We've got crews laying seed rope by hand to hold moving dunes, and they can't keep up. I want an unmanned tracked robot that lays the rope itself, driving its lines by satellite position. It buries 3 mm rope from the spools we already buy (200 mm across, 115 wide, 20 mm bore), in rows 750 mm apart, over a strip at least 2 m wide per pass. The seeds are already spaced in the rope. Depth should be adjustable from 15 to 45 mm. Expect loose sand, slopes of 10°, crests and hollows, roots that hit each furrow opener with 200 N, and 40 °C in the shade.

It runs on 48 V with 3 kW for driving, for 3 hours on a charge, at 2.5 km/h or better. Keep it under 700 kg, with average ground pressure below 15 kPa and at least 240 mm clear between the tracks. It has to turn on the spot with the planting gear at least 120 mm off the sand. The gear must carry 40 kg of spare rope, and take 1,000 N when somebody steps on the middle of it. One person should be able to uncouple it in the field without tools. On our truck there's room for 3.7 m long, 2.3 m wide and 1.8 m high. People will walk near it, so it must slow and stop for them by itself.

We'll build 40 a year. We're a steel fabrication shop with some turning capacity, and there's no money for moulds or press tools. It's a mid-priced machine: don't gold-plate it, but a breakdown in the desert costs us a day.

---

## What the sand asks for

I plan on 530 kg, or 570 kg with spare rope: 5.6 kN. On a 10° slope the weight pulls back with 0.97 kN. Loose sand takes about 0.15 of the weight, 0.83 kN, and three openers take 0.6 kN. That makes 2.4 kN of track pull.

The other cases are the whole machine on one track, 200 N on an opener, 1,000 N on the planting gear, and sand in every joint.

## Choices that set the layout

| Question | Taken | Rejected | Why it loses |
|---|---|---|---|
| Rows | three | two; four | Two sow 1.5 m. Four need 3 × 750 + 150 for the bracket = 2.40 m, too wide for the truck |
| Rope feed | the buried rope pulls itself off | a motor per spool | The rope already sets seed spacing; a motor would have to follow a winding radius that falls from 90 to 36 mm |
| Lifting | three-point hitch | rigid boom | Rows of 62 kg at 1.05 m and 74 kg at 0.53 m ask 1.0 kN m, or 5.4 kN on a 188 mm lever; the hitch asks an estimated 4.3 kN |
| Sprocket support | its own two bearings | gearbox output | The track's preload alone would load the gearbox with 6.5 kN, overhung |
| Rollers | four on rockers, one fixed | all fixed | A stone under one roller lifts a rocker's pivot by only half its height |

Battery, motors and power box sit in a closed hull between the tracks. The planting gear hangs behind, and a light folded shell covers the top.

## Tracks and drive

The belts are 200 mm wide with 1,080 mm on the ground: 5.59 kN / (2 × 200 × 1,080 mm²) = 12.9 kPa.

One sprocket turn moves ten links of 72 mm, an effective radius of 115 mm. Each motor gives 4.8 N m through 40:1, so 170 N m after losses, or 1.48 kN a side. The pair gives 2.97 kN against the 2.4 needed. At 75 rpm it travels 0.9 m/s, 3.2 km/h. Turning on the spot at a friction of 0.7 asks 0.7 × 5.6 × 1.08 / (4 × 1.14) + 0.42 of rolling drag = 1.35 kN a side. Peak torque is 350 N m; the gearbox is rated at 400.

At peak torque the idler sees 3.05 kN × (cos 7° + cos 48°) = 5.1 kN. Two recoil springs hold it with 5.9 kN and reach 8.9 kN after 60 mm. That preload puts 6.5 kN on the sprocket, and full recoil 6.5 × 8.9 / 5.9 = 9.8 kN, 59 mm outside the outer bearing. Before torque is added, the 40 mm shaft then sees 9.8 kN × 59 mm / 6,280 mm³ = 92 MPa, and the outer 6208 carries 9.8 × 123 / 64 = 19 kN. That is about its static rating, so full recoil leaves it no margin, and torque in reverse adds to the load: an outer bearing with a higher rating must be fitted and tested. The gearbox slides onto the shaft's tail with play, so it carries torque only.

Rockers swing ±5° until their shoulders meet the beam, 12 mm up or down at each roller.

The tensioners lie 28 mm above the middle of the track beams. Level with it they would hang at about 214 mm in a 13 mm strip beside each track, 26 short of the clearance asked; raised, they leave 241. To stay 10 mm above their springs, the cross members are only 40 mm deep and stand on 25 mm pads. With the whole machine on one track they see 5.6 kN × 132 mm / (2 × 8,780 mm³) = 42 MPa.

## A hitch that lifts, then lets go

The arms are 450 mm long and swing from 38° below level to 25° above, which moves the lower pins 467 mm. A 10 kN screw actuator does this in 194 of its 200 mm stroke, and its self-locking screw holds the load. With a person on the raised gear it holds 4.3 + 1.0 × 450 / 188 = 6.7 kN standing still. One of 6 kN would lift the gear, but its rating would fall 0.7 kN short of that, and the load is only estimated.

At work the gear must follow the sand, not the hull. The actuator's pin therefore floats in a 130 mm slot and the top link's pin in a 52 mm slot. On level sand the top link stands at the front end of its slot and pushes, which keeps the press wheels loaded. If the ground throws the raised gear up, the lift tube meets steel chins before the actuator is crushed.

The toolbar is 60 × 60 × 3 tube. A person in the middle of its 680 mm span gives 170 N m, or 15 MPa.

## Laying the rope

Each row hangs on two parallel 280 mm links with 145 mm of float. A gauge wheel leads, a swept-back shoe cuts, the rope leaves a bent tube, and a press wheel closes the furrow. The tube slides in a clamp to set depth. A root's 200 N acts 282 mm below the clamp: 56 N m on a 20/12 mm tube is 82 MPa, which S355 carries easily.

Felt washers brake the spool with about 0.15 N m, so it can't overrun. That is 1.7 N of rope pull when full and 4.2 N when nearly empty.

## What 40 a year allows

Without moulds or press tools, the outside becomes mostly flat facets with straight bends, and the frames become sawn tube with laser-cut plates. Bearing seats in welded hubs are bored after welding; the hitch's lugs are set on a bar or pin for welding instead.

| Pieces | Material | Process |
|---|---|---|
| Hull, brackets, rockers | S235, 1.5 to 25 mm | laser; fold or weld as needed; powder |
| Beams, cross members, toolbar, lift tube | S235 box section | saw, drill, weld |
| Drive plates, roller treads and webs, links | S355 | laser or saw |
| Shell and skirt | DC01, mostly 1.2 mm | laser, fold, weld, paint |
| Drive shafts, pivot pins | 42CrMo4 | turn; shafts ground |
| Pivot stubs | C45 | turn, induction harden, grind |
| Sprockets | C45 | laser, harden |
| Drive housings | 6061 | turn, both bearing seats in one chucking |
| Power box, service panel | 5052 | laser, fold |
| Furrow shoes | 450 HB wear steel | laser, grind |
| Press rims | 304, left bare | laser, roll, weld |

Bought: tracks, motors, gearboxes, actuator, top link, battery, electronics, fans, bearings, bushes and seals.

## Keeping sand out and heat down

Wheel bearings sit behind double-lip seals with grease between. Two filter fans blow into the hull from the back, so air leaks outward. With an estimated 300 m³/h and 850 W of losses, the air warms by 850 / (0.083 × 1.15 × 1,005) = 9 K at rated power, less what the hull's walls give off.

## Wiring and stopping

The battery feeds a fuse, an isolator and a contactor, then the drivers in a sealed box. Motor cables run in holders along the hull walls. Every lead to the shell parts at the service panel under the hatch, so the shell lifts off once its screws are out and the front antenna is off. The planting gear has no cables.

Four radars slow the tracks to 0.2 m/s at 2 m and bar movement toward a person at 0.8 m. Stop buttons on hatch and tower cut tracks and hitch through a safety relay. Two antennas 1.8 m apart give heading.

## Building and mending it

1. Weld and coat the hull; fit front radars, fans and mast.
2. Fit axles from outside, gearboxes and motors from inside.
3. Fit battery, power box, service panel and lift frame.
4. Bolt on each track frame, then lever the belt on and tension it.
5. Lower the hood and skirt.
6. Pin on the toolbar, then clamp on the rows.

Filter mats change from outside, and a spool comes off after one star knob.

## Check against the brief

| Target | Verdict |
|---|---|
| Strip 2 m, rows 750 mm apart | met, 2.25 m and 750 mm |
| Spools 200 × 115 mm, 20 mm bore | missed: the spindle is 20 mm too and must be turned smaller to slide in; the recessed hub it is drawn for has to be measured on a bought spool |
| Depth 15 to 45 mm | the tube sets 10 to 50 below the wheels; how far they sink in loose sand adds to that and has to be measured; missed in hollows if set below 31, on crests if set above 29 |
| Truck space 3.7 × 2.3 × 1.8 m | met with the gear raised, 3.31 × 2.01 × 1.58 m |
| 700 kg | 530 estimated, about 600 with the battery that 3 hours at 3 kW need; to be weighed |
| Average pressure 15 kPa | 12.9 at the estimated mass, 14.6 with the larger battery; to be confirmed by weighing |
| Clearance 240 mm | not assured: drawn at 241 mm under the tensioners, in a 13 mm strip beside each track, where weld tolerance or tread wear can take the 1 mm, so they must go higher, within the 10 mm under the cross members; elsewhere 273, under the front towing eyes |
| 2.5 km/h; 10° slope | 3.2 km/h by gearing; slope pull to be tested |
| 48 V, 3 kW | met, two 1.5 kW motors |
| 3 hours | missed at a steady 3 kW, under 2 hours; 5.76 kWh allows a mean of 1.9 kW, to be tested in usual work; the target needs (3 + 0.85) × 3 = 11.6 kWh, or 12.8 with a tenth in reserve: at 58 kg for 5.76 kWh that is 71 kg more battery, 14.6 kPa, 1.51 kN a side in turns against the rated 1.48, and room to be found |
| Turning on the spot, gear 120 mm clear | turning to be tested, and the motors' heating over a half turn with the larger battery to be worked out; clearance met, almost 250 fully raised on level sand |
| 40 kg; 1,000 N | 40 kg missed, for want of a rack on the toolbar: at an estimated 1.28 kg a spool it must take about 31, and where they ride, what keeps them on and what the rack adds to the lifting load and to tipping have to be worked out; 1,000 N: strength to be tested, a person adds only 15 MPa to the toolbar, and the actuator is rated to hold one on the raised gear |
| Uncoupling | met, three hand-drawn pins |
| Roots; crests and hollows; 40 °C; stopping for people; holding a line by satellite; lasting in the desert | to be tested |
| Mid price | not costed; parts and hours have to be priced before release |

Weak spots; any change, sum or question named here is still open:

- A spool holds about 245 m, four and a half minutes at full speed. Spool changes will set the daily output. Whether somebody can follow the robot to make them has to be asked of the buyer; if not, each row must carry more rope.
- Raised gear moves the centre of mass behind the middle of the tracks, so the rear sinks deeper on turns. Whether it can tip back on a 10° climb with a person on the gear has to be worked out.
- In a 10° hollow the shoes run an estimated 16 mm shallower. Set to 15 mm, that bares the rope. The links' deck and the rope tube keep the wheels from coming near enough to cure it, so where a line crosses hollows the depth must be set to at least 15 + 16 = 31 mm, which becomes 47 on a like crest, 2 too deep. No one setting suits both, so the row must be redrawn, deck and tube included, with its wheels nearer the shoe.
- The actuator only pulls, so it can't force the shoes into hard ground.
- In a turn at 0.2 m/s the outer press wheel would swing at 0.8 m/s. The controller board therefore holds turning on the spot to 0.05 m/s at the tracks, which makes that 0.2; a half turn takes 36 s. Should the board fail, the drivers' safe limit still allows the 0.8, so the 0.05 must become a safe limit in the drivers too.
- The 680 mm pin span and 348 mm mast together match no standard hitch category, so other implements need an adapter.

The model below lacks the rack and the larger battery. They, the tipping sum and the other changes named above stand in the way of its release.

design.py (build123d, millimetres) builds the pieces and their assembly, and ends with product, the parts list, where each made piece names the folder of its shop programs. Its other words: bodies: what moves as one, the first standing still; joins: how the copies of a body hold; joints: a tree, each at 0 in the pose drawn; stops: copies that meet at the end of a range; loops: pins that close a linkage; couples: gears, screws, belts and cables; springs: their two ends; cables: drawn only; order: each copy with the way it comes from, and how far; show: about six seconds of the product at work; digs: goes into the ground; yearly: how many are made in a year; spec: the ratings, loads, sizes and flows of such a product; drives: what moves each axis; tools: tool points with their payload. Part 1 of 5:

FILE: design.py
"""Tracked seed-rope planting robot: a battery carrier on two rubber tracks, with three row units on a three-point hitch.

x runs from the nose to the implement, y to the robot's right, z up.
"""

from collections import defaultdict
from itertools import combinations
from math import acos, asin, atan2, cos, degrees, dist, hypot, radians, sin, sqrt, tan

from build123d import *


# ---- stock
SKIN, LIGHT, THIN, PLATE, BAR, THICK = 1.2, 2, 3, 6, 12, 20
SKIN_R, THIN_R, SEAM = 2, 4, 0.2  # inside bend radii; gap of a welded seam
CLEAR = {3: 3.4, 4: 4.5, 5: 5.5, 6: 6.6, 8: 9, 10: 11, 12: 13, 16: 17}
PITCH = {3: 0.5, 4: 0.7, 5: 0.8, 6: 1, 8: 1.25, 10: 1.5, 12: 1.75, 16: 2, 22: 1}
CLINCH = {5: (6.4, 8.7, 2), 6: (8.7, 11, 4)}  # shank, body, height

# ---- rubber track 200 x 72 x 53 and its wheels
TRACK_Y, TRACK_W, TRACK_PITCH, TRACK_LINKS = 570, 200, 72, 53
CARCASS, TREAD, GUIDE_H = 20, 15, 20
SPROCKET, IDLER, END_R = (200, 476), (1615, 295), 105
TEETH, TOOTH_H, TOOTH_ROOT, TOOTH_TIP = 10, 18, 30, 12
ROLLER_D, ROLLER_W, ROLLER_GAP = 140, 100, 52
ROLLER_HUB, ROLLER_WAIST, ROLLER_WEB = 60, (52, 40), 4  # the waist's diameter and length
ROLLER_HOLES, SINK = (24, 97, 6), 0.03  # lightening holes (size, circle, count), and how far the wheels press into the rubber
ROLLER_X, ROLLER_STEP, CARRIER_X = 950, 270, 857
ROLLER_Z = TREAD + CARCASS + ROLLER_D / 2
TOP_RUN = atan2(SPROCKET[1] - IDLER[1], IDLER[0] - SPROCKET[0])
CARRIER_Z = SPROCKET[1] - (CARRIER_X - SPROCKET[0]) * tan(TOP_RUN) + (END_R - ROLLER_D / 2) / cos(TOP_RUN)
B6205, B6203, B6208 = (25, 52, 15), (17, 40, 12), (40, 80, 18)  # sealed (2RS): bore, outside, width
SEAL_6205, SEAL_6203, SEAL_PIVOT = (32, 52, 7), (24, 40, 7), (32, 42, 7)  # DIN 3760 AS, outside each bearing and pivot bush with grease between: they run on the stubs' collars
PRESS_FIT, NYLON_FIT, END_FLOAT = 0.025, 0.1, 0.15  # of a bearing in steel (N7), of a nylon peg, and of an inner ring on its stub
FORK, JOURNAL, PIVOT_JOURNAL = 102, 41, 36  # between the plates that carry a wheel or boss, and from its middle to a stub's collar
IDLER_HUB, IDLER_WINDOWS = 68, 5

# ---- track frame
BEAM, BEAM_X, BEAM_Z = (120, 60, 3, 6), (390, 1432), 237  # box sections: width, height, wall, corner; the beam runs on past the rear rocker's shoulder, whose stop it is
SLIDE, SLIDE_L, RECOIL, WIPER_L, BEAM_DRAIN = (100, 40, 3, 6), 320, 60, 10, 12
GLIDE, GLIDE_PEG, GLIDE_OFFSET, GLIDES_Z = (25, 6.5), 10, 30, (22, 202)  # the slide's wear pads; they run on either side of the beam's seam
CROSS, CROSS_X, CROSS_L = (80, 40, 3, 6), (500, 1290), 1240
PAD, PAD_T, FOOT_T, PAD_BOLTS, PAD_WINDOW = (152, 90), 25, 8, (116, 56), (76, 56)
BOSS_D, BOSS_BORE, BUSH_FLANGE, BUSH_PLAY = 50, 28, 1.5, 0.25
BOSS_L, LIFT_BOSS_L, STUB_RELIEF = 100, 96, (24, 1)  # the relief's root diameter and its radius
BUSH_SEAT = PIVOT_JOURNAL - BUSH_FLANGE - BUSH_PLAY  # from the boss's middle
LIFT_BUSH_SEAT = BUSH_SEAT - (FORK - LIFT_BOSS_L) / 2
BEAM_TOP, BEAM_UNDER = BEAM_Z + BEAM[1] / 2, BEAM_Z - BEAM[1] / 2
ROCKER_Z, ROCK = BEAM_UNDER - BOSS_D / 2, 5
CAP_X, CAP_T, SEAT_T = BEAM_X[1] + RECOIL, 12, 8
ROD_OFFSET, ROD_RISE, ROD_L, LUG_X, LUG_BAR, LUG_L = 87, 28, 770, 800, 40, 50  # the rods lie above the beam's middle, which leaves 241 clear beside the tracks
RECOIL_SPRING = dict(wire=9, outer=50, active_coils=38, free_length=590, fitted_length=475)  # a pair gives 5.9 kN fitted and 8.9 at the stop; at peak torque the track asks 5.1
GUIDE, GUIDE_L = (28, 1.5), 400

HULL_X, HULL_Y, HULL_Z = (52, 1480), 438, (340, 620)  # above that height its front leans back under the skirt
FLOOR, INSIDE, BACK_X = HULL_Z[0] + LIGHT, HULL_Y - LIGHT, HULL_X[1] - LIGHT
DRIVE_T, DRIVE_TOP, FRONT_EYE, REAR_EYE, EYE_D = 8, 570, (95, 305), (1520, 410), 25  # the eyes are for towing, lifting and lashing
RAIL, RAIL_Z, SHELF_GUSSET = (25, 25, 2, 3), 670, (160, 130)
DRAINS, DRAIN_D = [(150, -380), (830, -380), (1226, -360), (1400, -200)], 20
RADARS, RADAR, RADAR_SCREWS = [(95, -250), (95, 250)], (40, 90, 45), [(0, -54), (0, 54)]
GUARD, GUARD_FOOT, GUARD_BOLTS = (60, 140, 47), 28, [(0, -88), (0, 88)]  # its length, and the room inside it
FAN_Y, FAN_Z, FAN_FRAME, FAN_CUT, FAN_SCREWS = 290, 725, (250, 250), (224, 224, 20), (232, 232)  # in the hull's back; a cut-out is width, height, corner
FAN_GRILLE, FAN_DEPTH, FAN_D, FAN_PLUG = 20, (30, 95), 180, (0, -98, -85)
OUTLET_Y, OUTLET_Z, OUTLET_FRAME, OUTLET_CUT, OUTLET_SCREWS, VENT_FLANGE = 220, 558, (400, 96), (360, 76, 8), (382, 50), 5  # in its front, behind the skirt
BUMPER_L, BUMPER_Z, BUMPER_DEPTH = 1180, (360, 500), 30
MAST, MAST_X, MAST_Z = (45, 45, 3, 5), -60, (-500, 86)  # along the raked body
MAST_FOOT, MAST_FOOT_X, MAST_BOLTS, MAST_ARM_END = (110, 120), 125, (70, 86), 200
BULKHEAD_X, GUSSET_W, RIB_X, RIB_H, MAST_PAD = 290, 130, 865, 55, (230, 150)
FLOOR_LEAD_X, LEAD_HOLE, BACK_LEAD, MAST_LEAD_Z = 235, 20, (180, 570), 36  # a plug passes each hole before its split grommet goes in
HOLDER, HOLDER_X, HOLDER_Z, HOLDER_REACH = (20, 64, 34), (470, 730), 440, 22  # cable holders on the side walls
HOLDER_WAYS = {"radar": (-22, 5), "phases": (-3, 14), "brake": (13, 6), "encoder": (24, 7)}  # height and diameter of each cable

# ---- final drive, from the drive plate's outer face outward
SPIGOT, BOLT_CIRCLE, RATIO = 110, 145, 40  # servo flange: 110 spigot, four bolts on 145
HOUSING_D, HOUSING_L, HOUSING_FLANGE, HOUSING_BACK = 104, 90, (170, 13), 14
SEATS_Z, SEAL_Z, SEAL, CIRCLIP = (-8, 56), 79, (55, 80, 10), (83.5, 2.65)  # DIN 472 80 x 2.5
SHAFT_Z, SHAFT_D, SHAFT_COLLAR, SHAFT_TAIL = (-72, 135), B6208[0], 48, 39.9  # the tail has play in the gearbox, so that it carries torque only
KEY, KEY_DEPTH, KEYS_Z = (12, 8, 50), 5, (-43, 106)  # DIN 6885 A
KEYWAY_TOP = SHAFT_D / 2 + 3.3
HUB_FLANGE, HUB_SPIGOT, HUB_CIRCLE, HUB_BOLTS = 112, 60, 86, 5
HUB_Z = SEATS_Z[1] + B6208[2]
SPROCKET_Z = TRACK_Y - HULL_Y - DRIVE_T - THICK / 2
HUB_END = SPROCKET_Z + THICK + 2
GEARBOX_L, GEARBOX_FRAME, MOTOR_L, MOTOR_FRAME, MOTOR_SHAFT, BRAKE_L, ENCODER_L = 165, 142, 170, 130, (22, 50), 45, 30
GEARBOX_D, SET_SCREW_Z, MOTOR_KEY_TOP = 132, 32, 13.5

# ---- body, in its own frame: z = 0 under the skirt's ledge, raked nose down
RAKE, LEDGE_Z = 3, 780
BODY = Pos(0, 0, LEDGE_Z) * Rot(0, -RAKE, 0)
SKIRT_Y, SKIRT_L, BAND_Z = 700, 1705, (-298, -150)
BROW, CORNER, CORNER_Z, TAIL_Z = (94, 632), (165, 688), -24, (-347, -138)
ARCH, ARCH_R, TAIL = (18, -82), 140, (1664, 480)
HOOD_X, HOOD_Y, HOOD_FLANGE = (110, 1660), 572, 614
DECK_X, DECK_Y, DECK_Z = (750, 1630), 308, 260
LEDGE_SCREWS, LEDGE_Y = (235, 320, 635, 1165), 600
OUTRIGGER, OUTRIGGER_TAB, OUTRIGGER_Z, TAIL_SCREWS = (475, 50, 30), 132, -240, (505, 555)  # a channel on each wall of the hull carries the skirt's tail
SHELF_X, SHELF_LIP, SEAL_GAP, GASKET_X, GASKET_Y, RIVET_NUT = 93, 25, 4, (99, 109), (576, 588), (9, 14, 13)  # the hull's shelf, on which the hood is sealed
SHELF_Z, NOSE_FLANGE, PARTITION_T, EDGE_SEAL = -SKIN - SEAL_GAP, (14, 600), 1.5, (10, 18, 8)  # edge seal: the gap that it closes, its height, its width
TOWER_X, ROOF_X, ROOF_Z, EAVES_Z, THROAT_Z, THROAT_R = 1220, (1630, 1900), 595, 440, 368, 100
TOWER_FLANGE, TOWER_SCREWS = 36, [(x, y) for x in (1340, 1570) for y in (-288, 288)]
STALK_X, STALK_H, STALK_D, KNUCKLE_D, STALK_FOOT = 1770, 60, 14, 20, 28
CLIP_X, HANGER_X = 1835, 850
DOUBLER, DOUBLER_T = (100, 300), 4
TOWER_UNITS, TOWER_UNITS_Z = {"correction": ("Radio aerial", -180), "stop": ("Stop button", 0), "remote": ("Radio aerial", 180)}, 520  # on its rear face
UNC = (15.875, 2.309, 20)  # antenna mount 5/8-11 UNC: diameter, pitch, length
ANTENNA_D, ANTENNA_H, ANTENNA_SOCKET, SOCKET_TURN = 150, 55, 40, -45
TNC, COAX_PLUG = (11.11, 0.907, 8), (15, 24)  # 7/16-28 UNEF: diameter, pitch, length
NOSE_SLOPE = degrees(atan2(DECK_Z + SKIN, DECK_X[0] - HOOD_X[0]))
NOSE_L = hypot(DECK_Z + SKIN, DECK_X[0] - HOOD_X[0])
NOSE = BODY * Pos(HOOD_X[0], 0, -SKIN) * Rot(0, -NOSE_SLOPE, 0)
THROAT_SLOPE = degrees(atan2(EAVES_Z - THROAT_Z, ROOF_X[1] - DECK_X[1]))
CAMERA = Pos(ROOF_X[1], 0, EAVES_Z) * Rot(0, -THROAT_SLOPE, 0) * Pos(-90, 0, 0)
CAMERA_SCREWS, LENSES, LENS_D, CAMERA_H = [(0, -38), (0, 38)], [(0, -18), (0, 18)], 18, 26
REAR_RADAR_AT, REAR_RADAR_TURN, REAR_RADAR_TILT = (10, 170), 70, 30  # beside the camera, turned outward from straight astern and tilted down
HATCH_X, HATCH_W, HATCH_Z, HATCH_RIM = (108, 596), 500, 17 - SKIN, 4
OPENING, SEAL_W = ((127, 542), 456), 10
HINGE_Y, HINGE_SCREWS, HINGE_Z, LEAF_T, HATCH_OPEN = 185, [(-25, -30), (-25, 30)], 8.5, 6.5, 125  # open, it leans 10 degrees past upright
HATCH_CLIP = (470, -70, 8)
LATCH_X, CONTROLS_X, CONTROLS_STEP, CONTROL_HOLE = 145, 200, 70, 22.3  # IEC 60947 panel hole
TRAY_X, TRAY_SCREWS, TRAY, MOUNT_H = 1185, (-227, -152, 152, 227), (250, 250, 85), 20
TRAY_MOUNTS = [(0, y) for y in TRAY_SCREWS] + [(105, -190), (105, 190)]  # the rear two lie under the tower
LOOSE = 8  # the hole for an M6 screw where two weldments meet
DECK_LEAD_X, DECK_HOLE = 1450, 26

# ---- service panel, which bridges the hull under the hatch
PANEL_X, PANEL, PANEL_BOLTS, PANEL_SCREWS, PANEL_WINDOW = 450, (180, 940, 20), (120, 916), (-45, 45), (30, 64)
PANEL_UNITS = {"Isolator": (-45, -125), "Main fuse": (-45, 0), "Fuse block": (-45, 125)}
SOCKETS = {"tower": (45, -180), "hatch": (45, -115), "rear radar": (45, -57), "antenna": (45, 0), "computer": (45, 70), "charge": (45, 160)}
STUDS_H, LEAD_PLUG = 16, (28, 45)

# ---- electrics
BATTERY, BATTERY_X, STRAP_W, STRAP_Y, STRAP_FOOT, STRAP_PAD = (420, 520, 230), 590, 40, 170, 42, 4
BOX, BOX_X, BOX_T, BOX_RIM, BOX_BOLTS = (320, 760, 140), 1045, 2, 28, (260, 790)
GASKET_T, LID_SPACER = 3, (8, 2)  # the foam is squeezed by a third
LID_SCREWS = [(s * (BOX[0] / 2 + 16), k * 165) for s in (-1, 1) for k in range(-2, 3)] + [(k * 80, s * (BOX[1] / 2 + 16)) for s in (-1, 1) for k in (-1, 1)]
ENTRY, ENTRY_Z = (400, 30), 95
ENTRY_HOLES = {"left phases": (-180, 14), "left encoder": (-150, 7), "left brake": (-130, 6), "radar": (-112, 5), "tower": (-95, 6), "hatch": (-72, 8), "rear radar": (-57, 5),
               "plus": (-40, 11), "minus": (-10, 11), "fuses": (25, 10), "computer": (55, 8), "fans": (76, 5), "actuator": (100, 10), "right brake": (130, 6),
               "right encoder": (150, 7), "right phases": (180, 14)}
MODULES = {  # place on the heat plate, size, screws
    "Motor driver": ([(25, -275), (25, 275)], (170, 120, 50), [(x, y) for x in (-92, 92) for y in (-45, 45)]),
    "Contactor": ([(-20, -40)], (56, 56, 50), [(-36, 0), (36, 0)]),
    "Converter": ([(60, 150)], (130, 90, 45), [(-72, 0), (72, 0)]),
    "Hitch driver": ([(-95, 130)], (70, 80, 30), [(-42, 0), (42, 0)]),
    "Terminal block": ([(80, 40)], (100, 70, 35), [(-57, 0), (57, 0)]),
    "Safety relay": ([(-90, -150)], (70, 90, 45), [(-42, 0), (42, 0)]),
}
MODULE_EAR = 5
BOARD, BOARD_AT, BOARD_HOLES, STANDOFF_H = (140, 100, 1.6), (70, -150), [(x, y) for x in (-65, 0, 65) for y in (-45, 45)], 10
BOARD_PLUGS = {"supply": (48, 38), "contactor": (-50, 38), "left brake": (-34, 38), "right brake": (-18, 38), "computer": (22, 38),
               "relay": (-29.5, -38), "left driver": (15, -38), "right driver": (32, -38), "hitch driver": (49, -38)}
COMPUTERS = {"Computer": ((-50, 0), (130, 190, 55), (100, 160)), "Receiver": ((75, -40), (80, 150, 40), (50, 120)), "Remote receiver": ((75, 80), (80, 70, 35), (50, 40))}
PORT, PORT_Z = (14, 16), 18  # a plug on its socket
PORTS = {"Computer": {"computer": ("front", 55), "camera": ("top", -20), "link": ("top", -65), "bus": ("top", 75)},
         "Receiver": {"link": ("top", -25), "front antenna": ("top", 55), "correction": ("rear", -30), "rear antenna": ("rear", 20)},
         "Remote receiver": {"tower": ("top", 14), "bus": ("top", -14), "stop": ("rear", -18), "remote": ("rear", 18)}}

# ---- three-point hitch, with ball ends and pins of category 0; the lift arms swing on stubs, as the rockers do, and every other pivot is a 16 mm pin between plates 32 apart
TOOLBAR_AT, TILT = (2085, 650), 4
IMPLEMENT = Pos(TOOLBAR_AT[0], 0, TOOLBAR_AT[1]) * Rot(0, -TILT, 0)
PIN, BUSH, BUSH_FIT, CLEVIS = 16, (22, 30), 0.04, 32
GRIP = CLEVIS + 2 * PLATE
BALL_END, HITCH_HOLE, CLIP_AT = (16.3, 28, 24), 16.5, 46  # bore, outside, width; the hole for a hitch pin, and its cross hole from the head
LOWER_PIN, UPPER_PIN, LOWER_Y = (-95, -8), (-105, 340), 340
ARM_L, ARM_ANGLE, TOP_L, TOP_ANGLE = 450, 15, 450, 30
LIFT, LIFT_STOP = (-53, 10), 25  # the actuator's range, and the steel stop that the lift tube meets when the ground lifts the raised implement
ARM_TUBE, ARM_TUBE_X, LEVER = (50, 50, 4, 6), 125, (178, 60)
SLOT_L, SLOT_ANGLE = 130, -68  # at work the actuator is right out and the implement rides on its wheels: the arms float 15 degrees down and 28 up
TOP_SLOT_L, TOP_SLOT_ANGLE = 52, 170  # on level sand the top link pushes on the slot's front end and holds the press wheels down; over a crest it floats
ANCHOR, ACTUATOR_Y, POST_X, POST_NOSE, BULKHEAD_H = (1520, 1045), 90, 1250, 28, 150  # the actuator stands beside the top link
POST_TOP, LINK_LUG_Z, GUSSET_RIM = ANCHOR[1] + POST_NOSE, (590, 800), 32
TOOLBAR, TOOLBAR_L = (60, 60, 3, 6), 2000
UPRIGHT, LEG, HEAD_Z, HEAD_LEAN, LEG_Y, HEAD_CAP = (50, CLEVIS, 3, 4), (40, 40, 3, 4), 375, 5, (54, 270), (64, 170)

# ---- row unit, from the middle of the toolbar
ROWS, CLAMP, CLAMP_T, CLAMP_BOLTS = (-750, 0, 750), (150, 120), 8, (110, 74)  # the bolts are tightened to 30 N m
LINK_L, LINK_W, LINK_T, LINK_EYE, DROOP, FLOAT = 280, 30, 20, 44, 36, 32
LINK_X, LINK_Z, STOP_D = 120, (85, -35), 25
ROW_GAP, ROW_T, ROW_TOP, ROW_UNDER, ROW_END = 94, 4, -228, -302, 745
GAUGE, GAUGE_D, GAUGE_W, CLEATS, CLEAT, GAUGE_RIM = (72, -355), 280, 40, 14, (26, 24), 250
PRESS, PRESS_D, PRESS_W = (955, -395), 200, 75
ROW_HUB, ROW_JOURNAL = (52, 80), 32
TUBE_X, TUBE_Z, TUBE, TUBE_R, TUBE_BEND, TUBE_TAIL = 635, (-170, -465), (20, 4), 60, 80, 40
BLOCK, BLOCK_X, SHOE_EDGE, SHOE_BEVEL = (50, 30), 637, ((15, -78), (-55, -8)), 25  # the shoe is swept back, to ride over roots and stones
SPOOL_AT, SPOOL_D, SPOOL_W, SPOOL_RECESS, SPOOL_FOOT, POST_T = (570, 40), 200, 115, (54, 21), (440, -232), 10
POST_BOLT_STEP = 72
FELT, SPINDLE, NECK, ROPE_D = (30, 3), 20, 16, 180
DRAG_SPRING = dict(wire=1.6, outer=22, active_coils=3, free_length=26, fitted_length=18)  # 0.15 N m of drag


def polar(start, length, angle):
    return start[0] + length * cos(radians(angle)), start[1] + length * sin(radians(angle))


def spot(frame, x=0, y=0, z=0):
    """A point of that frame, in the product's coordinates."""
    return tuple((frame * Pos(x, y, z)).position)


def seen(frame, point):
    """The same for a point (x, z) of the side view."""
    return spot(frame, point[0], 0, point[1])[::2]


def grid(x, y):
    return [(a * x / 2, b * y / 2) for a in (-1, 1) for b in (-1, 1)]


def ring(circle, count, start=0):
    return [polar((0, 0), circle / 2, start + k * 360 / count) for k in range(count)]


def level(x, z):
    """The height at which the body's level z passes x."""
    return LEDGE_Z + x * tan(radians(RAKE)) + z / cos(radians(RAKE))


def along_slot(start, angle, centre, reach):
    """How far along a slot a pin lies, if a bar of that reach ties it to a centre: the farther of the two places."""
    way, off = polar((0, 0), 1, angle), (centre[0] - start[0], centre[1] - start[1])
    return way[0] * off[0] + way[1] * off[1] + sqrt(reach ** 2 - (way[0] * off[1] - way[1] * off[0]) ** 2)


def both_halves(half):
    """The corners of an outline that is alike on both sides of u = 0."""
    return [*half, *[(-c[0], *c[1:]) for c in half[::-1]]]


LIFT_PIVOT = polar(seen(IMPLEMENT, LOWER_PIN), -ARM_L, ARM_ANGLE)
TOP_PIVOT = polar(seen(IMPLEMENT, UPPER_PIN), -TOP_L, TOP_ANGLE)
ARM = Pos(LIFT_PIVOT[0], 0, LIFT_PIVOT[1]) * Rot(0, -ARM_ANGLE, 0)
ROD_EYE = seen(ARM, LEVER)
ACTUATOR_L = hypot(ROD_EYE[0] - ANCHOR[0], ROD_EYE[1] - ANCHOR[1])
ACTUATOR = Pos(ANCHOR[0], ACTUATOR_Y, ANCHOR[1]) * Rot(0, degrees(atan2(ANCHOR[1] - ROD_EYE[1], ROD_EYE[0] - ANCHOR[0])), 0)
LOWERED, RAISED = (round(dist(seen(ARM * Rot(0, -angle, 0), LEVER), ANCHOR) - ACTUATOR_L) for angle in LIFT)  # the actuator's travel
ROW_PINS = [polar((LINK_X, z), LINK_L, -DROOP) for z in LINK_Z]
STOP_OFF = (LINK_W + STOP_D) / 2  # one stop lies between the links: the upper hangs on it, the lower rises against it
STOP_ARM = ((LINK_Z[0] - LINK_Z[1]) * cos(radians(DROOP - FLOAT)) - STOP_OFF * (1 + cos(radians(FLOAT)))) / sin(radians(FLOAT))
STOP = polar(polar((LINK_X, LINK_Z[0]), STOP_ARM, -DROOP), STOP_OFF, -DROOP - 90)
ROW_DECK_Z = ROW_TOP - 14
MAST_ARM_Z = HULL_Z[0] - PLATE - MAST[1] / 2
MAST_JOINT = (MAST_ARM_Z - LEDGE_Z - (MAST_X + MAST[0] / 2) * sin(radians(RAKE))) / cos(radians(RAKE))
ROOF_LEAD = polar((STALK_X, 0), ANTENNA_SOCKET, SOCKET_TURN)
REAR_RADARS = [CAMERA * Pos(REAR_RADAR_AT[0], s * REAR_RADAR_AT[1], -SKIN) * Rot(180, 0, 0) * Rot(0, 0, s * (180 - REAR_RADAR_TURN)) for s in (-1, 1)]
FANS = [Location(Plane((HULL_X[1], s * FAN_Y, FAN_Z), x_dir=(0, 1, 0), z_dir=(1, 0, 0))) for s in (-1, 1)]
OUTLETS = [Location(Plane((HULL_X[0], s * OUTLET_Y, OUTLET_Z), x_dir=(0, -1, 0), z_dir=(-1, 0, 0))) for s in (-1, 1)]
POST_BOLTS = [polar(SPOOL_FOOT, k * POST_BOLT_STEP, degrees(atan2(SPOOL_AT[1] - SPOOL_FOOT[1], SPOOL_AT[0] - SPOOL_FOOT[0]))) for k in (0, 1)]


# ======== sketches and sheet metal

def outline(corners, chamfers=False):
    """A face through corners (u, v), or (u, v, size) where the corner is rounded or chamfered."""
    points, runs = [Vector(c[0], c[1]) for c in corners], []
    for k, (corner, p) in enumerate(zip(corners, points)):
        back, on = (points[k - 1] - p).normalized(), (points[(k + 1) % len(points)] - p).normalized()
        size, half = corner[2] if len(corner) > 2 else 0, radians(back.get_angle(on)) / 2
        reach = size if chamfers else size / tan(half)
        crown = p + (back + on).normalized() * (size / sin(half) - size) if size and not chamfers else None
        runs.append((p + back * reach, crown, p + on * reach))
    edges = []
    for (a, crown, b), (following, _, _) in zip(runs, runs[1:] + runs[:1]):
        if (b - a).length > 1e-6:
            edges.append(Edge.make_line(a, b) if crown is None else Edge.make_three_point_arc(a, crown, b))
        if (following - b).length > 1e-6:
            edges.append(Edge.make_line(b, following))
    return Face(Wire(edges))


def wrapped(circles):
    """The face inside a belt round circles (u, v, radius), listed counter-clockwise; a radius of 0 is a corner."""
    pairs = list(zip(circles, circles[1:] + circles[:1]))
    outward = [degrees(atan2(b[1] - a[1], b[0] - a[0]) - acos((a[2] - b[2]) / hypot(b[0] - a[0], b[1] - a[1]))) for a, b in pairs]
    edges = []
    for k, (a, b) in enumerate(pairs):
        came, goes = outward[k - 1], outward[k]
        if a[2]:
            edges.append(Edge.make_three_point_arc(*(polar(a, a[2], t) for t in (came, came + (goes - came) % 360 / 2, goes))))
        edges.append(Edge.make_line(polar(a, a[2], goes), polar(b, b[2], goes)))
    return Face(Wire(edges))


def turned(corners):
    """The half section (radius, z, chamfer) of a turned piece."""
    return Plane.XZ * outline(corners, chamfers=True)


def hollow(section):
    w, h, wall, r = section
    corners = lambda a, b, radius: [(u * a / 2, v * b / 2, radius) for u, v in ((-1, -1), (1, -1), (1, 1), (-1, 1))]
    return Face(outline(corners(w, h, r)).outer_wire(), [outline(corners(w - 2 * wall, h - 2 * wall, r - wall)).outer_wire()])


def folded(facets, t, r):
    """Sheet of thickness t on flat facets, bent to the inside radius r wherever two of them share an edge.
    A facet's corners run counter-clockwise as seen from the side on which the metal lies."""
    facets = [[Vector(p) for p in f] for f in facets]
    sides = [list(zip(f, f[1:] + f[:1])) for f in facets]
    normals = [sum((a.cross(b) for a, b in s), Vector()).normalized() for s in sides]
    inward = [[n.cross(b - a).normalized() for a, b in s] for s, n in zip(sides, normals)]
    setback, bends = defaultdict(float), []
    for i, j in combinations(range(len(facets)), 2):
        for k, (a, b) in enumerate(sides[i]):
            for m, (c, d) in enumerate(sides[j]):
                if (a - d).length + (b - c).length < 1e-3:
                    angle, convex = normals[i].get_angle(normals[j]), inward[j][m].dot(normals[i]) < 0
                    setback[i, k] = setback[j, m] = (r if convex else r + t) * tan(radians(angle) / 2)
                    bends.append((i, k, j, m, angle, convex))

    def inset(i, k):
        k %= len(facets[i])
        before = (k - 1) % len(facets[i])
        p, q, u, v = inward[i][before], inward[i][k], setback[i, before], setback[i, k]
        if u and v:  # corner relief between two bends
            u, v = u + t / 2, v + t / 2
        c = p.dot(q)
        return facets[i][k] + (p * (u - c * v) + q * (v - c * u)) / (1 - c * c)

    ends, solids = {}, []
    for i, k, j, m, angle, convex in bends:
        a, b = sides[i][k]
        way = (b - a).normalized()
        first = a + way * max((inset(i, k) - a).dot(way), (inset(j, m + 1) - a).dot(way))
        last = a + way * min((inset(i, k + 1) - a).dot(way), (inset(j, m) - a).dot(way))
        p, q = ends[i, k] = [e + inward[i][k] * setback[i, k] for e in (first, last)]
        ends[j, m] = [e + inward[j][m] * setback[j, m] for e in (last, first)]
        section = Face(Wire.make_polygon([p, q, q + normals[i] * t, p + normals[i] * t]))
        solids.append(Solid.revolve(section, angle, Axis(p - normals[i] * r, way) if convex else Axis(p + normals[i] * (r + t), -way)))
    for i, facet in enumerate(facets):
        corners = []
        for k, p in enumerate(facet):
            corners += ends.get((i, k), [] if (i, (k - 1) % len(facet)) in ends else [p])
        solids.append(Solid.extrude(Face(Wire.make_polygon(corners)), normals[i] * t))
    return solids[0].fuse(*solids[1:], tol=1e-4)


def strip(profile, half, t, r):
    """Sheet bent along y to a side view (x, z); the metal lies to the left of its run."""
    return folded([[(a[0], -half, a[1]), (b[0], -half, b[1]), (b[0], half, b[1]), (a[0], half, a[1])] for a, b in zip(profile, profile[1:])], t, r)


def flange(a, b, reach, shorter):
    """A facet on the edge a b of another; its far edge is so much shorter at each end."""
    a, b = Vector(a), Vector(b)
    step = (b - a).normalized() * shorter
    return [b, a, a + Vector(reach) + step, b + Vector(reach) - step]


def other_side(facet):
    return [(x, -y, z) for x, y, z in reversed(facet)]


# ======== running gear

def track_wheels(extra):
    rollers = [(ROLLER_X + k * ROLLER_STEP, ROLLER_Z, ROLLER_D / 2 + extra) for k in (-2, 2)]
    return [(*SPROCKET, END_R + extra), *rollers, (*IDLER, END_R + extra)]


def make_track():
    cord = wrapped(track_wheels(CARCASS / 2)).outer_wire()
    start = cord.param_at_point((SPROCKET[0] - END_R - CARCASS / 2, SPROCKET[1]))
    frames = []
    for k in range(2 * TRACK_LINKS):
        at, way = (f((start + k / (2 * TRACK_LINKS)) % 1) for f in (cord.position_at, cord.tangent_at))
        frames.append(Pos(at.X, 0, at.Y) * Rot(0, -degrees(atan2(way.Y, way.X)), 0))
    tread = Plane.XZ * outline([(-19, 0), (-13, -CARCASS / 2 - TREAD), (13, -CARCASS / 2 - TREAD), (19, 0)])
    guide = Plane.XZ * outline([(-16, 0), (16, 0), (8, CARCASS / 2 + GUIDE_H), (-8, CARCASS / 2 + GUIDE_H)])
    edge, middle = TRACK_W / 2 - 1, THICK / 2 + 2
    with BuildPart() as track:
        with BuildSketch(Plane.XZ):
            add(wrapped(track_wheels(CARCASS)))
            add(wrapped(track_wheels(-SINK)), mode=Mode.SUBTRACT)
        extrude(amount=TRACK_W / 2, both=True)
        lugs = [Solid.extrude(Pos(0, -edge, 0) * tread, (0, 2 * edge, 0)), *(Solid.extrude(Pos(0, s * middle, 0) * guide, (0, s * 11, 0)) for s in (-1, 1))]
        add([frame * lug for frame in frames[1::2] for lug in lugs])
        with Locations(*frames[::2]):  # sprocket windows between the core bars
            Box(TOOTH_ROOT + 2, THICK + 2, CARCASS + 10, mode=Mode.SUBTRACT)
    return track.part


def hub_bore(bearing, journal, half, through):
    """The inside of a wheel, from its far end to its near one: a seat for bearing and seal at each end."""
    seat, shoulder = (bearing[1] - PRESS_FIT) / 2, journal - bearing[2]
    return [(seat, half, 0.5), (seat, shoulder), (through / 2, shoulder), (through / 2, -shoulder), (seat, -shoulder), (seat, -half, 0.5)]


RIM_W = (ROLLER_W - ROLLER_GAP) / 2


def make_track_roller():
    """One of a roller's two treads; the track's guide lugs run between them."""
    return sleeve(ROLLER_D - 2 * THIN, ROLLER_D, RIM_W)


def make_roller_web():
    with BuildPart() as web:
        with BuildSketch():
            Circle(ROLLER_D / 2 - THIN - SEAM)
            Circle(ROLLER_HUB / 2 + SEAM, mode=Mode.SUBTRACT)
            with Locations(*ring(*ROLLER_HOLES[1:])):
                Circle(ROLLER_HOLES[0] / 2, mode=Mode.SUBTRACT)
        extrude(amount=ROLLER_WEB)
    return web.part


def make_roller_hub():
    r, half, (waist, neck) = ROLLER_HUB / 2, ROLLER_W / 2, (size / 2 for size in ROLLER_WAIST)
    with BuildPart() as hub:
        revolve(turned([(r, -half, 1), (r, -neck), (waist, -neck), (waist, neck), (r, neck), (r, half, 1), *hub_bore(B6205, JOURNAL, half, 46)]), Axis.Z)
    return hub.part


def make_idler_hub():
    r, half = IDLER_HUB / 2, ROLLER_W / 2
    with BuildPart() as hub:
        revolve(turned([(r, -half, 1), (r, half, 1), *hub_bore(B6205, JOURNAL, half, 46)]), Axis.Z)
    return hub.part


def make_idler_disc():
    with BuildPart() as disc:
        with BuildSketch():
            Circle(END_R)
            Circle(IDLER_HUB / 2 + SEAM, mode=Mode.SUBTRACT)
            with PolarLocations(72, IDLER_WINDOWS):
                SlotOverall(62, 30, rotation=90, mode=Mode.SUBTRACT)
        extrude(amount=BAR / 2, both=True)
    return disc.part


def stub(bearing, journal, collar, length, bolt):
    r, bore = bearing[0] / 2 - 0.01, CLEAR[bolt] / 2
    with BuildPart() as piece:
        revolve(turned([(bore, 0), (r, 0, 0.8), (r, journal + END_FLOAT), (collar / 2, journal + END_FLOAT, 0.8), (collar / 2, length, 0.5), (bore, length)]), Axis.Z)
    return piece.part


def make_axle_stub():
    return stub(B6205, JOURNAL, SEAL_6205[0], FORK / 2, 12)


def make_pivot_stub():
    """Hardened, and ground on its journal and on the collar under the seal's lip; a round relief lets the wheel run out."""
    root, r = STUB_RELIEF
    with BuildPart() as piece:
        add(stub(B6205, PIVOT_JOURNAL, SEAL_PIVOT[0], FORK / 2, 12))
        with BuildSketch(Plane.XZ):
            with Locations((root / 2 + r, PIVOT_JOURNAL + END_FLOAT - r)):
                Circle(r)
        revolve(axis=Axis.Z, mode=Mode.SUBTRACT)
    return piece.part


def make_pivot_boss(length=BOSS_L, seat=BUSH_SEAT):
    """Each end is counterbored for the bush's flange, a grease room and the seal."""
    r, half, bore, room = BOSS_D / 2, length / 2, BOSS_BORE / 2, SEAL_PIVOT[1] / 2
    with BuildPart() as boss:
        revolve(turned([(r, -half, 0.5), (r, half, 0.5), (room, half, 0.8), (room, seat), (bore, seat, 0.5), (bore, -seat, 0.5), (room, -seat), (room, -half, 0.8)]), Axis.Z)
    return boss.part


def make_lift_boss():
    return make_pivot_boss(LIFT_BOSS_L, LIFT_BUSH_SEAT)


def side_plate(face, t, holes=(), d=0):
    """A plate that is seen from the side, with holes of one size."""
    with BuildPart() as plate:
        with BuildSketch(Plane.XZ):
            add(face)
            if holes:
                with Locations(*holes):
                    Circle(d / 2, mode=Mode.SUBTRACT)
        extrude(amount=t / 2, both=True)
    return plate.part


def flat_plate(size, t, holes=(), d=0, corner=5):
    """A rectangular plate on z = 0, with holes of one size."""
    with BuildPart() as plate:
        with BuildSketch():
            RectangleRounded(*size, corner) if corner else Rectangle(*size)
            if holes:
                with Locations(*holes):
                    Circle(d / 2, mode=Mode.SUBTRACT)
        extrude(amount=t)
    return plate.part


def box_tube(section, length, holes=(), ends=((0, 0), (0, 0))):
    """A box section along z from 0. holes: (place on the face, diameter, depth); ends: mitre and bevel of each cut."""
    with BuildPart() as tube:
        extrude(Pos(0, 0, -100) * hollow(section), length + 200, dir=(0, 0, 1))
        for z, (mitre, bevel), keep in zip((0, length), ends, (Keep.TOP, Keep.BOTTOM)):
            split(bisect_by=Plane((0, 0, z), z_dir=(-tan(radians(mitre)), -tan(radians(bevel)), 1)), keep=keep)
        for place, d, depth in holes:
            with Locations(place):
                Hole(d / 2, depth)
    return tube.part


def facing(x, y, z, way):
    return Location(Plane((x, y, z), z_dir=way))


def across(x, y, z, s=1):
    """A turned piece's axis laid along y, toward the side s."""
    return Pos(x, y, z) * Rot(-90 * s, 0, 0)


def make_rocker():
    axles = [(s * ROLLER_STEP / 2, ROLLER_Z - ROCKER_Z) for s in (-1, 1)]
    reach, nose = 65, 10
    shoulder = (BOSS_D / 2 - nose - reach * sin(radians(ROCK))) / cos(radians(ROCK))  # meets the beam at the end of the swing
    with BuildPart() as rocker:
        with BuildSketch(Plane.XZ):
            add(wrapped([(*axles[0], 24), (*axles[1], 24), (reach, shoulder, nose), (-reach, shoulder, nose)]))
            add(outline([(-115, -120), (115, -120), (60, -48, 30), (-60, -48, 30)]), mode=Mode.SUBTRACT)
            with Locations((0, 0), *axles):
                Circle(CLEAR[12] / 2, mode=Mode.SUBTRACT)
        extrude(amount=PLATE / 2, both=True)
    return rocker.part


def make_roller_hanger():
    top = BEAM_UNDER - ROLLER_Z
    return side_plate(wrapped([(0, 0, 24), (55, top, 0), (-55, top, 0)]), PLATE, [(0, 0)], CLEAR[12])


def make_carrier_post():
    foot = BEAM_TOP - CARRIER_Z
    return side_plate(wrapped([(0, 0, 26), (-55, foot, 0), (55, foot, 0)]), PLATE, [(0, 0)], CLEAR[12])


def make_track_beam():
    return box_tube(BEAM, BEAM_X[1] - BEAM_X[0], [(facing(GLIDE_OFFSET, -BEAM[1] / 2, 25, (0, -1, 0)), BEAM_DRAIN, BEAM[2] + 2)])


def tube_cap(section):
    return flat_plate((section[0] - 2, section[1] - 2), THIN)


def make_beam_cap():
    return tube_cap(BEAM)


def make_beam_pad():
    with BuildPart() as pad:
        add(flat_plate(PAD, PAD_T, grid(*PAD_BOLTS), 12))
        with BuildSketch():
            RectangleRounded(*PAD_WINDOW, 12)
        extrude(amount=PAD_T, mode=Mode.SUBTRACT)
    return pad.part


GLIDES = [place for z in GLIDES_Z for s in (-1, 1)
          for place in (facing(s * SLIDE[0] / 2, 0, z, (s, 0, 0)), *(facing(u * GLIDE_OFFSET, s * SLIDE[1] / 2, z, (0, s, 0)) for u in (-1, 1)))]


def make_slide_tube():
    return box_tube(SLIDE, SLIDE_L, [(place, GLIDE_PEG, SLIDE[2] + 2) for place in GLIDES])


def make_slide_pad():
    r, peg = GLIDE[0] / 2, GLIDE_PEG / 2 + NYLON_FIT / 2
    return revolved([(0, -5), (peg, -5, 0.8), (peg, 0), (r, 0), (r, GLIDE[1], 1.5), (0, GLIDE[1])])


def make_slide_wiper():
    with BuildPart() as wiper:
        with BuildSketch():
            RectangleRounded(BEAM[0] - 2 * BEAM[2], BEAM[1] - 2 * BEAM[2], BEAM[3] - BEAM[2])
            RectangleRounded(*SLIDE[:2], SLIDE[3], mode=Mode.SUBTRACT)
        extrude(amount=WIPER_L)
    return wiper.part


def make_slide_cap():
    w, h, r = BEAM[0] / 2, BEAM[1] / 2, RECOIL_SPRING["outer"] / 2 + 1
    with BuildPart() as cap:
        with BuildSketch():
            add(wrapped([(-w, -h, 4), (w, -h, 4), (ROD_OFFSET, ROD_RISE, r), (-ROD_OFFSET, ROD_RISE, r)]))
            with Locations((-ROD_OFFSET, ROD_RISE), (ROD_OFFSET, ROD_RISE)):
                Circle(CLEAR[12] / 2 + 1, mode=Mode.SUBTRACT)
        extrude(amount=CAP_T)
    return cap.part


def make_idler_fork():
    x, z = CAP_X + CAP_T - IDLER[0], BEAM_Z - IDLER[1]
    return side_plate(wrapped([(0, 0, 28), (x, z + 30, 0), (x, z - 30, 0)]), PLATE, [(0, 0)], CLEAR[12])


def make_tension_lug():
    with BuildPart() as lug:
        Box(LUG_BAR, LUG_BAR, LUG_L, align=(Align.CENTER, Align.CENTER, Align.MIN))
        with Locations((ROD_OFFSET - (BEAM[0] + LUG_BAR) / 2, 0)):
            Hole(CLEAR[12] / 2)
    return lug.part


def make_spring_guide():
    return sleeve(GUIDE[0] - 2 * GUIDE[1], GUIDE[0], GUIDE_L)


def make_spring_seat():
    return sleeve(CLEAR[12], RECOIL_SPRING["outer"], SEAT_T)


def sleeve(bore, outside, length):
    with BuildPart() as piece:
        with BuildSketch():
            Circle(outside / 2)
            Circle(bore / 2, mode=Mode.SUBTRACT)
        extrude(amount=length)
    return piece.part


def coil(spring):
    return sleeve(spring["outer"] - 2 * spring["wire"], spring["outer"], spring["fitted_length"])


def make_recoil_spring():
    return coil(RECOIL_SPRING)


# ======== final drive

def make_drive_housing():
    seat, rim, groove = B6208[1] / 2, HOUSING_FLANGE, HUB_Z + CIRCLIP[1]
    with BuildPart() as housing:
        revolve(turned([(35, -HOUSING_BACK), (SPIGOT / 2 - 0.02, -HOUSING_BACK, 1), (SPIGOT / 2 - 0.02, 0), (rim[0] / 2, 0, 0.5), (rim[0] / 2, rim[1], 0.5),
                        (HOUSING_D / 2, rim[1]), (HOUSING_D / 2, HOUSING_L, 1), (seat, HOUSING_L, 1), (seat, groove), (CIRCLIP[0] / 2, groove),
                        (CIRCLIP[0] / 2, HUB_Z), (seat, HUB_Z), (seat, SEATS_Z[0]), (35, SEATS_Z[0])]), Axis.Z)
        with Locations(*ring(BOLT_CIRCLE, 4, 45)):
            Hole(CLEAR[10] / 2)
        with Locations(*ring(BOLT_CIRCLE, 4)):
            Hole(CLEAR[8] / 2)
    return housing.part


def key_seat(z):
    """The plane on which a key lies."""
    return Plane((SHAFT_D / 2 - KEY_DEPTH, 0, z), x_dir=(0, 0, 1), z_dir=(1, 0, 0))


def make_drive_shaft():
    seat, collar, first = SHAFT_D / 2 + 0.005, SHAFT_COLLAR / 2, SEATS_Z[0] + B6208[2]  # k6
    with BuildPart() as shaft:
        revolve(turned([(0, SHAFT_Z[0]), (SHAFT_TAIL / 2, SHAFT_Z[0], 2), (SHAFT_TAIL / 2, SEATS_Z[0] - 2), (seat, SEATS_Z[0] - 1), (seat, first), (collar, first),
                        (collar, SEATS_Z[1]), (seat, SEATS_Z[1]), (seat, SHAFT_Z[1], 1), (0, SHAFT_Z[1])]), Axis.Z)
        with BuildSketch(*map(key_seat, KEYS_Z)):
            SlotOverall(KEY[2], KEY[0])
        extrude(amount=KEY[1], mode=Mode.SUBTRACT)
        with Locations((0, 0, SHAFT_Z[1])):
            Hole(6, 30)
    return shaft.part


def make_sprocket_hub():
    bore, shoulder = SHAFT_D / 2 + 0.01, HOUSING_L + 2
    with BuildPart() as hub:
        revolve(turned([(bore, HUB_Z, 0.5), (SEAL[0] / 2, HUB_Z, 1), (SEAL[0] / 2, shoulder), (HUB_FLANGE / 2, shoulder, 0.5), (HUB_FLANGE / 2, SPROCKET_Z, 0.5),
                        (HUB_SPIGOT / 2 - 0.15, SPROCKET_Z), (HUB_SPIGOT / 2 - 0.15, HUB_END, 1), (bore, HUB_END, 0.5)]), Axis.Z)
        with Locations((0, 0, HUB_Z)):
            Box(KEYWAY_TOP, KEY[0], HUB_END - HUB_Z, align=(Align.MIN, Align.CENTER, Align.MIN), mode=Mode.SUBTRACT)
        with Locations(*ring(HUB_CIRCLE, HUB_BOLTS, 180)):
            Hole(5)
    return hub.part


def make_sprocket():
    tooth = [(END_R - 2, -TOOTH_ROOT / 2), (END_R + TOOTH_H, -TOOTH_TIP / 2, 4), (END_R + TOOTH_H, TOOTH_TIP / 2, 4), (END_R - 2, TOOTH_ROOT / 2)]
    with BuildPart() as sprocket:
        with BuildSketch() as section:
            Circle(END_R)
            with PolarLocations(0, TEETH):
                add(outline(tooth))
            fillet([v for v in section.vertices() if abs(hypot(v.X, v.Y) - END_R) < 1e-3], 2)
            Circle(HUB_SPIGOT / 2, mode=Mode.SUBTRACT)
            with Locations(*ring(HUB_CIRCLE, HUB_BOLTS, 180)):
                Circle(CLEAR[10] / 2, mode=Mode.SUBTRACT)
            with PolarLocations(73, HUB_BOLTS):
                SlotOverall(54, 26, rotation=90, mode=Mode.SUBTRACT)
        extrude(amount=THICK)
    return sprocket.part


def make_bearing_spacer():
    r, length = B6208[1] / 2 - 0.15, SEATS_Z[1] - SEATS_Z[0] - B6208[2] - 2 * END_FLOAT
    return revolved([(35, 0), (r, 0, 0.5), (r, length, 0.5), (35, length)])


def make_end_washer():
    return sleeve(CLEAR[12], 56, PLATE)


# ======== hull

SHELF_FRONT, SHELF_TOP = seen(BODY, (SHELF_X, SHELF_Z)), level(BACK_X, SHELF_Z)


def make_hull_left():
    """The wall, and on it the shelf that roofs the track and carries the hood."""
    end = BACK_X - SEAM
    wall = [(x, -INSIDE, z) for x, z in ((HULL_X[0], HULL_Z[0]), (end, HULL_Z[0]), (end, level(end, SHELF_Z)), SHELF_FRONT, (HULL_X[0], HULL_Z[1]))]
    shelf = flange(wall[2], wall[3], (0, INSIDE - HOOD_FLANGE, 0), 0)
    with BuildPart() as side:
        add(folded([wall, shelf, flange(*shelf[2:], (0, 0, -SHELF_LIP), 5)], LIGHT, THIN_R))
        with BuildSketch(Plane.XZ.offset(INSIDE)):
            with Locations(SPROCKET):
                RectangleRounded(GEARBOX_FRAME + 8, GEARBOX_FRAME + 8, 16)
            with Locations(*[(x, HOLDER_Z) for x in HOLDER_X]):
                Circle(CLEAR[6] / 2)
        extrude(amount=LIGHT, mode=Mode.SUBTRACT)
        with Locations(BODY * Pos(0, 0, SHELF_Z)):
            with Locations(*[(x, -LEDGE_Y) for x in LEDGE_SCREWS]):
                Hole(RIVET_NUT[0] / 2, LIGHT + 1)
            with Locations(*[(PANEL_X + x, y) for x, y in grid(*PANEL_BOLTS) if y < 0]):
                Hole(LOOSE / 2, LIGHT + 1)
    return side.part


def make_hull_right():
    return mirrored(make_hull_left())


def make_shelf_gusset():
    reach, drop = SHELF_GUSSET
    return side_plate(outline([(0, 0, 6), (0, -drop), (10, -drop), (reach, -10), (reach, 0)], chamfers=True), LIGHT)


def make_outrigger():
    """Its web lies on the hull's wall, and the skirt's tail is screwed to the tab at its end."""
    length, half, leg = OUTRIGGER[0], OUTRIGGER[1] / 2, (0, 0, OUTRIGGER[2])
    web = [(-length, -half, 0), (0, -half, 0), (0, half, 0), (-length, half, 0)]
    with BuildPart() as outrigger:
        add(folded([web, flange(*web[:2], leg, 7), flange(*web[2:], leg, 7), flange(*web[1:3], (0, 0, OUTRIGGER_TAB), 7)], LIGHT, THIN_R))
        with Locations(*[facing(0, 0, y - HULL_Y, (1, 0, 0)) for y in TAIL_SCREWS]):
            Hole(CLEAR[6] / 2, LIGHT)
    return outrigger.part


def make_drive_plate():
    (x, z), back = FRONT_EYE, BULKHEAD_X + PLATE
    with BuildPart() as plate:
        with BuildSketch(Plane.XZ):
            add(outline([(HULL_X[0], z - 32, 40), (x + 30, z - 32, 30), (x + 80, HULL_Z[0], 30), (back, HULL_Z[0], 10), (back, DRIVE_TOP, 20), (HULL_X[0], DRIVE_TOP, 20)]))
            with Locations(FRONT_EYE):
                Circle(EYE_D / 2, mode=Mode.SUBTRACT)
            with Locations(SPROCKET):
                Circle(SPIGOT / 2 + 0.25, mode=Mode.SUBTRACT)
                with Locations(*ring(BOLT_CIRCLE, 4, 45)):
                    Circle(CLEAR[10] / 2, mode=Mode.SUBTRACT)
                with Locations(*ring(BOLT_CIRCLE, 4)):
                    Circle(4, mode=Mode.SUBTRACT)
        extrude(amount=DRIVE_T / 2, both=True)
    return plate.part


STRAP_BOLT = BATTERY[0] / 2 + STRAP_FOOT - 14
FLOOR_BOLTS = {"mast": [(MAST_FOOT_X + x, y) for x, y in grid(*MAST_BOLTS)],
               "battery": [(BATTERY_X + x, y) for x, y in grid(2 * STRAP_BOLT, 2 * STRAP_Y)],
               "box": [(BOX_X + x, y) for x, y in grid(*BOX_BOLTS)],
               "radar": [(at[0] + x, at[1] + y) for at in RADARS for x, y in RADAR_SCREWS],
               "guard": [(at[0] + x, at[1] + y) for at in RADARS for x, y in GUARD_BOLTS]}

def vent_opening(cut, screws):
    """The cut-out and the screw holes that a fan or an outlet asks of its wall."""
    with BuildSketch() as opening:
        RectangleRounded(*cut)
        with Locations(*grid(*screws)):
            Circle(CLEAR[5] / 2)
    return opening.sketch


def make_hull_floor():
    brow = [seen(BODY, (SHELF_X + x, SHELF_Z - LIGHT)) for x in (LIGHT, SHELF_LIP)]
    opening = vent_opening(OUTLET_CUT, OUTLET_SCREWS)
    with BuildPart() as floor:
        add(strip([(BACK_X, FLOOR), (HULL_X[0] + LIGHT, FLOOR), (HULL_X[0] + LIGHT, HULL_Z[1]), *brow], INSIDE, LIGHT, THIN_R))
        with Locations((0, 0, FLOOR)):
            for places, d in ((FLOOR_BOLTS["mast"] + FLOOR_BOLTS["battery"], CLEAR[8]), (FLOOR_BOLTS["box"], LOOSE), ([(FLOOR_LEAD_X, 0)], LEAD_HOLE),
                              (DRAINS, DRAIN_D), (RADARS, CONTROL_HOLE), (FLOOR_BOLTS["radar"], CLEAR[5]), (FLOOR_BOLTS["guard"], CLEAR[6])):
                with Locations(*places):
                    Hole(d / 2, LIGHT + 1)
        with BuildSketch(*map(Plane, OUTLETS)):
            add(opening)
        extrude(amount=-LIGHT, mode=Mode.SUBTRACT)
    return floor.part


def make_hull_back():
    half = [(HULL_Y, HULL_Z[0]), (HULL_Y, SHELF_TOP - SHELF_GUSSET[1], 30), (HOOD_FLANGE, SHELF_TOP - SHELF_LIP), (HOOD_FLANGE, SHELF_TOP)]
    opening = vent_opening(FAN_CUT, FAN_SCREWS)
    with BuildPart() as back:
        with BuildSketch():
            add(outline(both_halves(half)))
            with Locations((-FAN_Y, FAN_Z), (FAN_Y, FAN_Z)):
                add(opening, mode=Mode.SUBTRACT)
            with Locations(BACK_LEAD):
                Circle(LEAD_HOLE / 2, mode=Mode.SUBTRACT)
        extrude(amount=LIGHT)
    return back.part


def hood_section(gap):
    """The room under the hood at the hull's back, less a gap."""
    run = (HOOD_Y - DECK_Y) / (DECK_Z + SKIN)
    return outline(both_halves([(HOOD_Y - run * (z + SKIN) - gap * hypot(1, run), level(BACK_X, z)) for z in (SHELF_Z, DECK_Z - gap)]))


def make_hull_partition():
    with BuildPart() as partition:
        with BuildSketch():
            add(hood_section(EDGE_SEAL[0]))
            with Locations(*[(ACTUATOR_Y + s * (CLEVIS + PLATE) / 2, POST_TOP + SEAM) for s in (-1, 1)]):  # it drops over the hitch posts
                Rectangle(PLATE + 2 * SEAM, POST_TOP - SHELF_TOP + 10, align=(Align.CENTER, Align.MAX), mode=Mode.SUBTRACT)
        extrude(amount=PARTITION_T)
    return partition.part


def make_cross_member():
    return box_tube(CROSS, CROSS_L, [(facing(0, -CROSS[1] / 2, CROSS_L / 2, (0, -1, 0)), 6, CROSS[2] + 2)])  # vent


def make_cross_cap():
    return tube_cap(CROSS)


def make_cross_foot():
    return flat_plate(PAD, FOOT_T, grid(*PAD_BOLTS), CLEAR[12] + 1)


def make_bumper():
    back, front, low, high = HULL_X[0], HULL_X[0] - BUMPER_DEPTH + LIGHT, BUMPER_Z[0] + LIGHT, BUMPER_Z[1] - LIGHT
    with BuildPart() as bumper:
        add(strip([(back, low), (front, low), (front, high), (back, high)], BUMPER_L / 2, LIGHT, THIN_R))
    return bumper.part


def make_lift_lug():
    x, eye = HULL_X[1] - LIFT_PIVOT[0], (REAR_EYE[0] - LIFT_PIVOT[0], REAR_EYE[1] - LIFT_PIVOT[1])
    with BuildPart() as lug:
        add(side_plate(wrapped([(0, 0, 28), (x, 70, 0), (x, eye[1] - 40, 0), (*eye, 30)]), PLATE, [(0, 0)], CLEAR[12]))
        with Locations(across(eye[0], 0, eye[1])):
            Hole(EYE_D / 2)
    return lug.part


def make_link_lug():
    """It holds the top link's pin in a slot, and its chin is the stop of the lift frame."""
    stopped, half = ARM * Rot(0, -LIFT_STOP, 0), ARM_TUBE[0] / 2
    chin = [(*seen(stopped, (ARM_TUBE_X + u, half)), 0) for u in (-half, half - 10)]
    root, (x, z) = [(HULL_X[1], z, 0) for z in LINK_LUG_Z], TOP_PIVOT
    with BuildPart() as lug:
        with BuildSketch(Plane.XZ):
            add(wrapped([root[0], *chin, (x, z, 26), root[1]]))
            add(outline([(HULL_X[1] + 24, LINK_LUG_Z[0] + 34, 12), (x + 46, LINK_LUG_Z[0] + 44, 12), (x + 4, z - 40, 12), (HULL_X[1] + 24, z - 34, 12)]), mode=Mode.SUBTRACT)
            with Locations(polar(TOP_PIVOT, TOP_SLOT_L / 2, TOP_SLOT_ANGLE)):
                SlotOverall(TOP_SLOT_L + PIN + SEAM, HITCH_HOLE, rotation=TOP_SLOT_ANGLE, mode=Mode.SUBTRACT)
        extrude(amount=PLATE / 2, both=True)
    return lug.part


def back_gusset(top):
    """It ties a lug on the hull's back to floor and bulkhead."""
    with BuildPart() as gusset:
        with BuildSketch(Plane.XZ):
            edge = add(outline([(POST_X, FLOOR), (BACK_X, FLOOR), (BACK_X, top), (BACK_X - 10, top), (POST_X, FLOOR + 30)]))
            window = offset(edge, -GUSSET_RIM - 10, kind=Kind.INTERSECTION, mode=Mode.PRIVATE)
            offset(window, 10, mode=Mode.SUBTRACT)
        extrude(amount=THIN / 2, both=True)
    return gusset.part


def make_lift_gusset():
    return back_gusset(LIFT_PIVOT[1] + 70)


def make_link_gusset():
    return back_gusset(LINK_LUG_Z[1])


def make_radar_guard():
    """A skid under the radar, open at both ends."""
    length, half, deep = GUARD[0], GUARD[1] / 2, GUARD[2]
    with BuildPart() as guard:
        add(Rot(0, 0, 90) * strip([(-half - THIN - GUARD_FOOT, 0), (-half, 0), (-half, deep), (half, deep), (half, 0), (half + THIN + GUARD_FOOT, 0)], length / 2, THIN, THIN_R))
        with Locations(*GUARD_BOLTS):
            Hole(CLEAR[6] / 2)
    return guard.part


def make_hull_bulkhead():
    return flat_plate((BULKHEAD_H, 2 * INSIDE), THIN, corner=0)


def make_drive_bulkhead():
    top = RAIL_Z - RAIL[1] / 2 - FLOOR
    with BuildPart() as bulkhead:
        with BuildSketch():
            add(outline(both_halves([(INSIDE, 0), (INSIDE, top), (INSIDE - 45, top), (INSIDE - GUSSET_W, RIB_H, 40)])))
        extrude(amount=THIN)
    return bulkhead.part


def make_cross_rail():
    return box_tube(RAIL, 2 * INSIDE)


def make_floor_rib():
    return flat_plate((RIB_H, 2 * INSIDE), THIN, corner=0)


def make_mast_pad():
    with BuildPart() as pad:
        with BuildSketch():
            with Locations((BULKHEAD_X - MAST_PAD[0] / 2, 0)):
                RectangleRounded(*MAST_PAD, 5)
            with Locations(*FLOOR_BOLTS["mast"]):
                Circle(CLEAR[8] / 2, mode=Mode.SUBTRACT)
            with Locations((FLOOR_LEAD_X, 0)):
                Circle(LEAD_HOLE / 2 + 6, mode=Mode.SUBTRACT)
        extrude(amount=PLATE)
    return pad.part


POST_KNEE, POST_HEAD = (POST_X, FLOOR + BULKHEAD_H), (HULL_X[1] - 40, POST_TOP)


def make_hitch_post():
    back, nose, chin = BACK_X, ANCHOR[0] + POST_NOSE, ANCHOR[1] - POST_NOSE
    edge = [(POST_X, FLOOR), (back, FLOOR), (back, chin, 10), (nose, chin, 24), (nose, POST_TOP, 24), POST_HEAD, POST_KNEE]
    window = outline([(POST_X + 42, FLOOR + 42, 20), (back - 42, FLOOR + 42, 20), (back - 42, FLOOR + 590, 12), (POST_X + 42, POST_KNEE[1], 20)])
    return side_plate(outline(edge) - window, PLATE, [ANCHOR], PIN)


POST_WEB_L = hypot(POST_HEAD[0] - POST_X, POST_HEAD[1] - POST_KNEE[1]) - 40


def make_post_web():
    return flat_plate((POST_WEB_L, CLEVIS), PLATE, corner=0)


def make_battery_stop():
    with BuildPart() as stop:
        add(strip([(30, THIN), (THIN, THIN), (THIN, 40)], 120, THIN, THIN_R))
    return stop.part


def make_battery_strap():
    half, top = BATTERY[0] / 2 + 1, BATTERY[2] + STRAP_PAD
    with BuildPart() as strap:
        add(strip([(-half - STRAP_FOOT, 0), (-half, 0), (-half, top), (half, top), (half, 0), (half + STRAP_FOOT, 0)], STRAP_W / 2, THIN, THIN_R))
        with Locations((-STRAP_BOLT, 0), (STRAP_BOLT, 0)):
            Hole(CLEAR[8] / 2)
    return strap.part


def make_mast():
    return box_tube(MAST, MAST_Z[1] - MAST_Z[0], [(facing(MAST[0] / 2, 0, z - MAST_Z[0], (1, 0, 0)), LEAD_HOLE, MAST[2] + 6) for z in (MAST_JOINT, MAST_LEAD_Z)])


MAST_ARM_X = spot(BODY, MAST_X + MAST[0] / 2, 0, MAST_JOINT)[0]
MAST_ARM_ENDS = ((0, -RAKE), (0, 0))


def make_mast_arm():
    return box_tube(MAST, MAST_ARM_END - MAST_ARM_X, ends=MAST_ARM_ENDS)


def make_mast_foot():
    return flat_plate(MAST_FOOT, PLATE, grid(*MAST_BOLTS), CLEAR[8])


def stud(z):
    """The antenna's thread on a shoulder at z, with its relief."""
    return [(6, z), (6, z + 4.15), (UNC[0] / 2, z + 4.15), (UNC[0] / 2, z + UNC[2], 1.5), (0, z + UNC[2])]


def make_mast_cap():
    with BuildPart() as cap:
        revolve(turned([(0, -8), (19.2, -8, 1), (19.2, 0), (29, 0), (29, 4, 1), *stud(4)]), Axis.Z)
    return cap.part
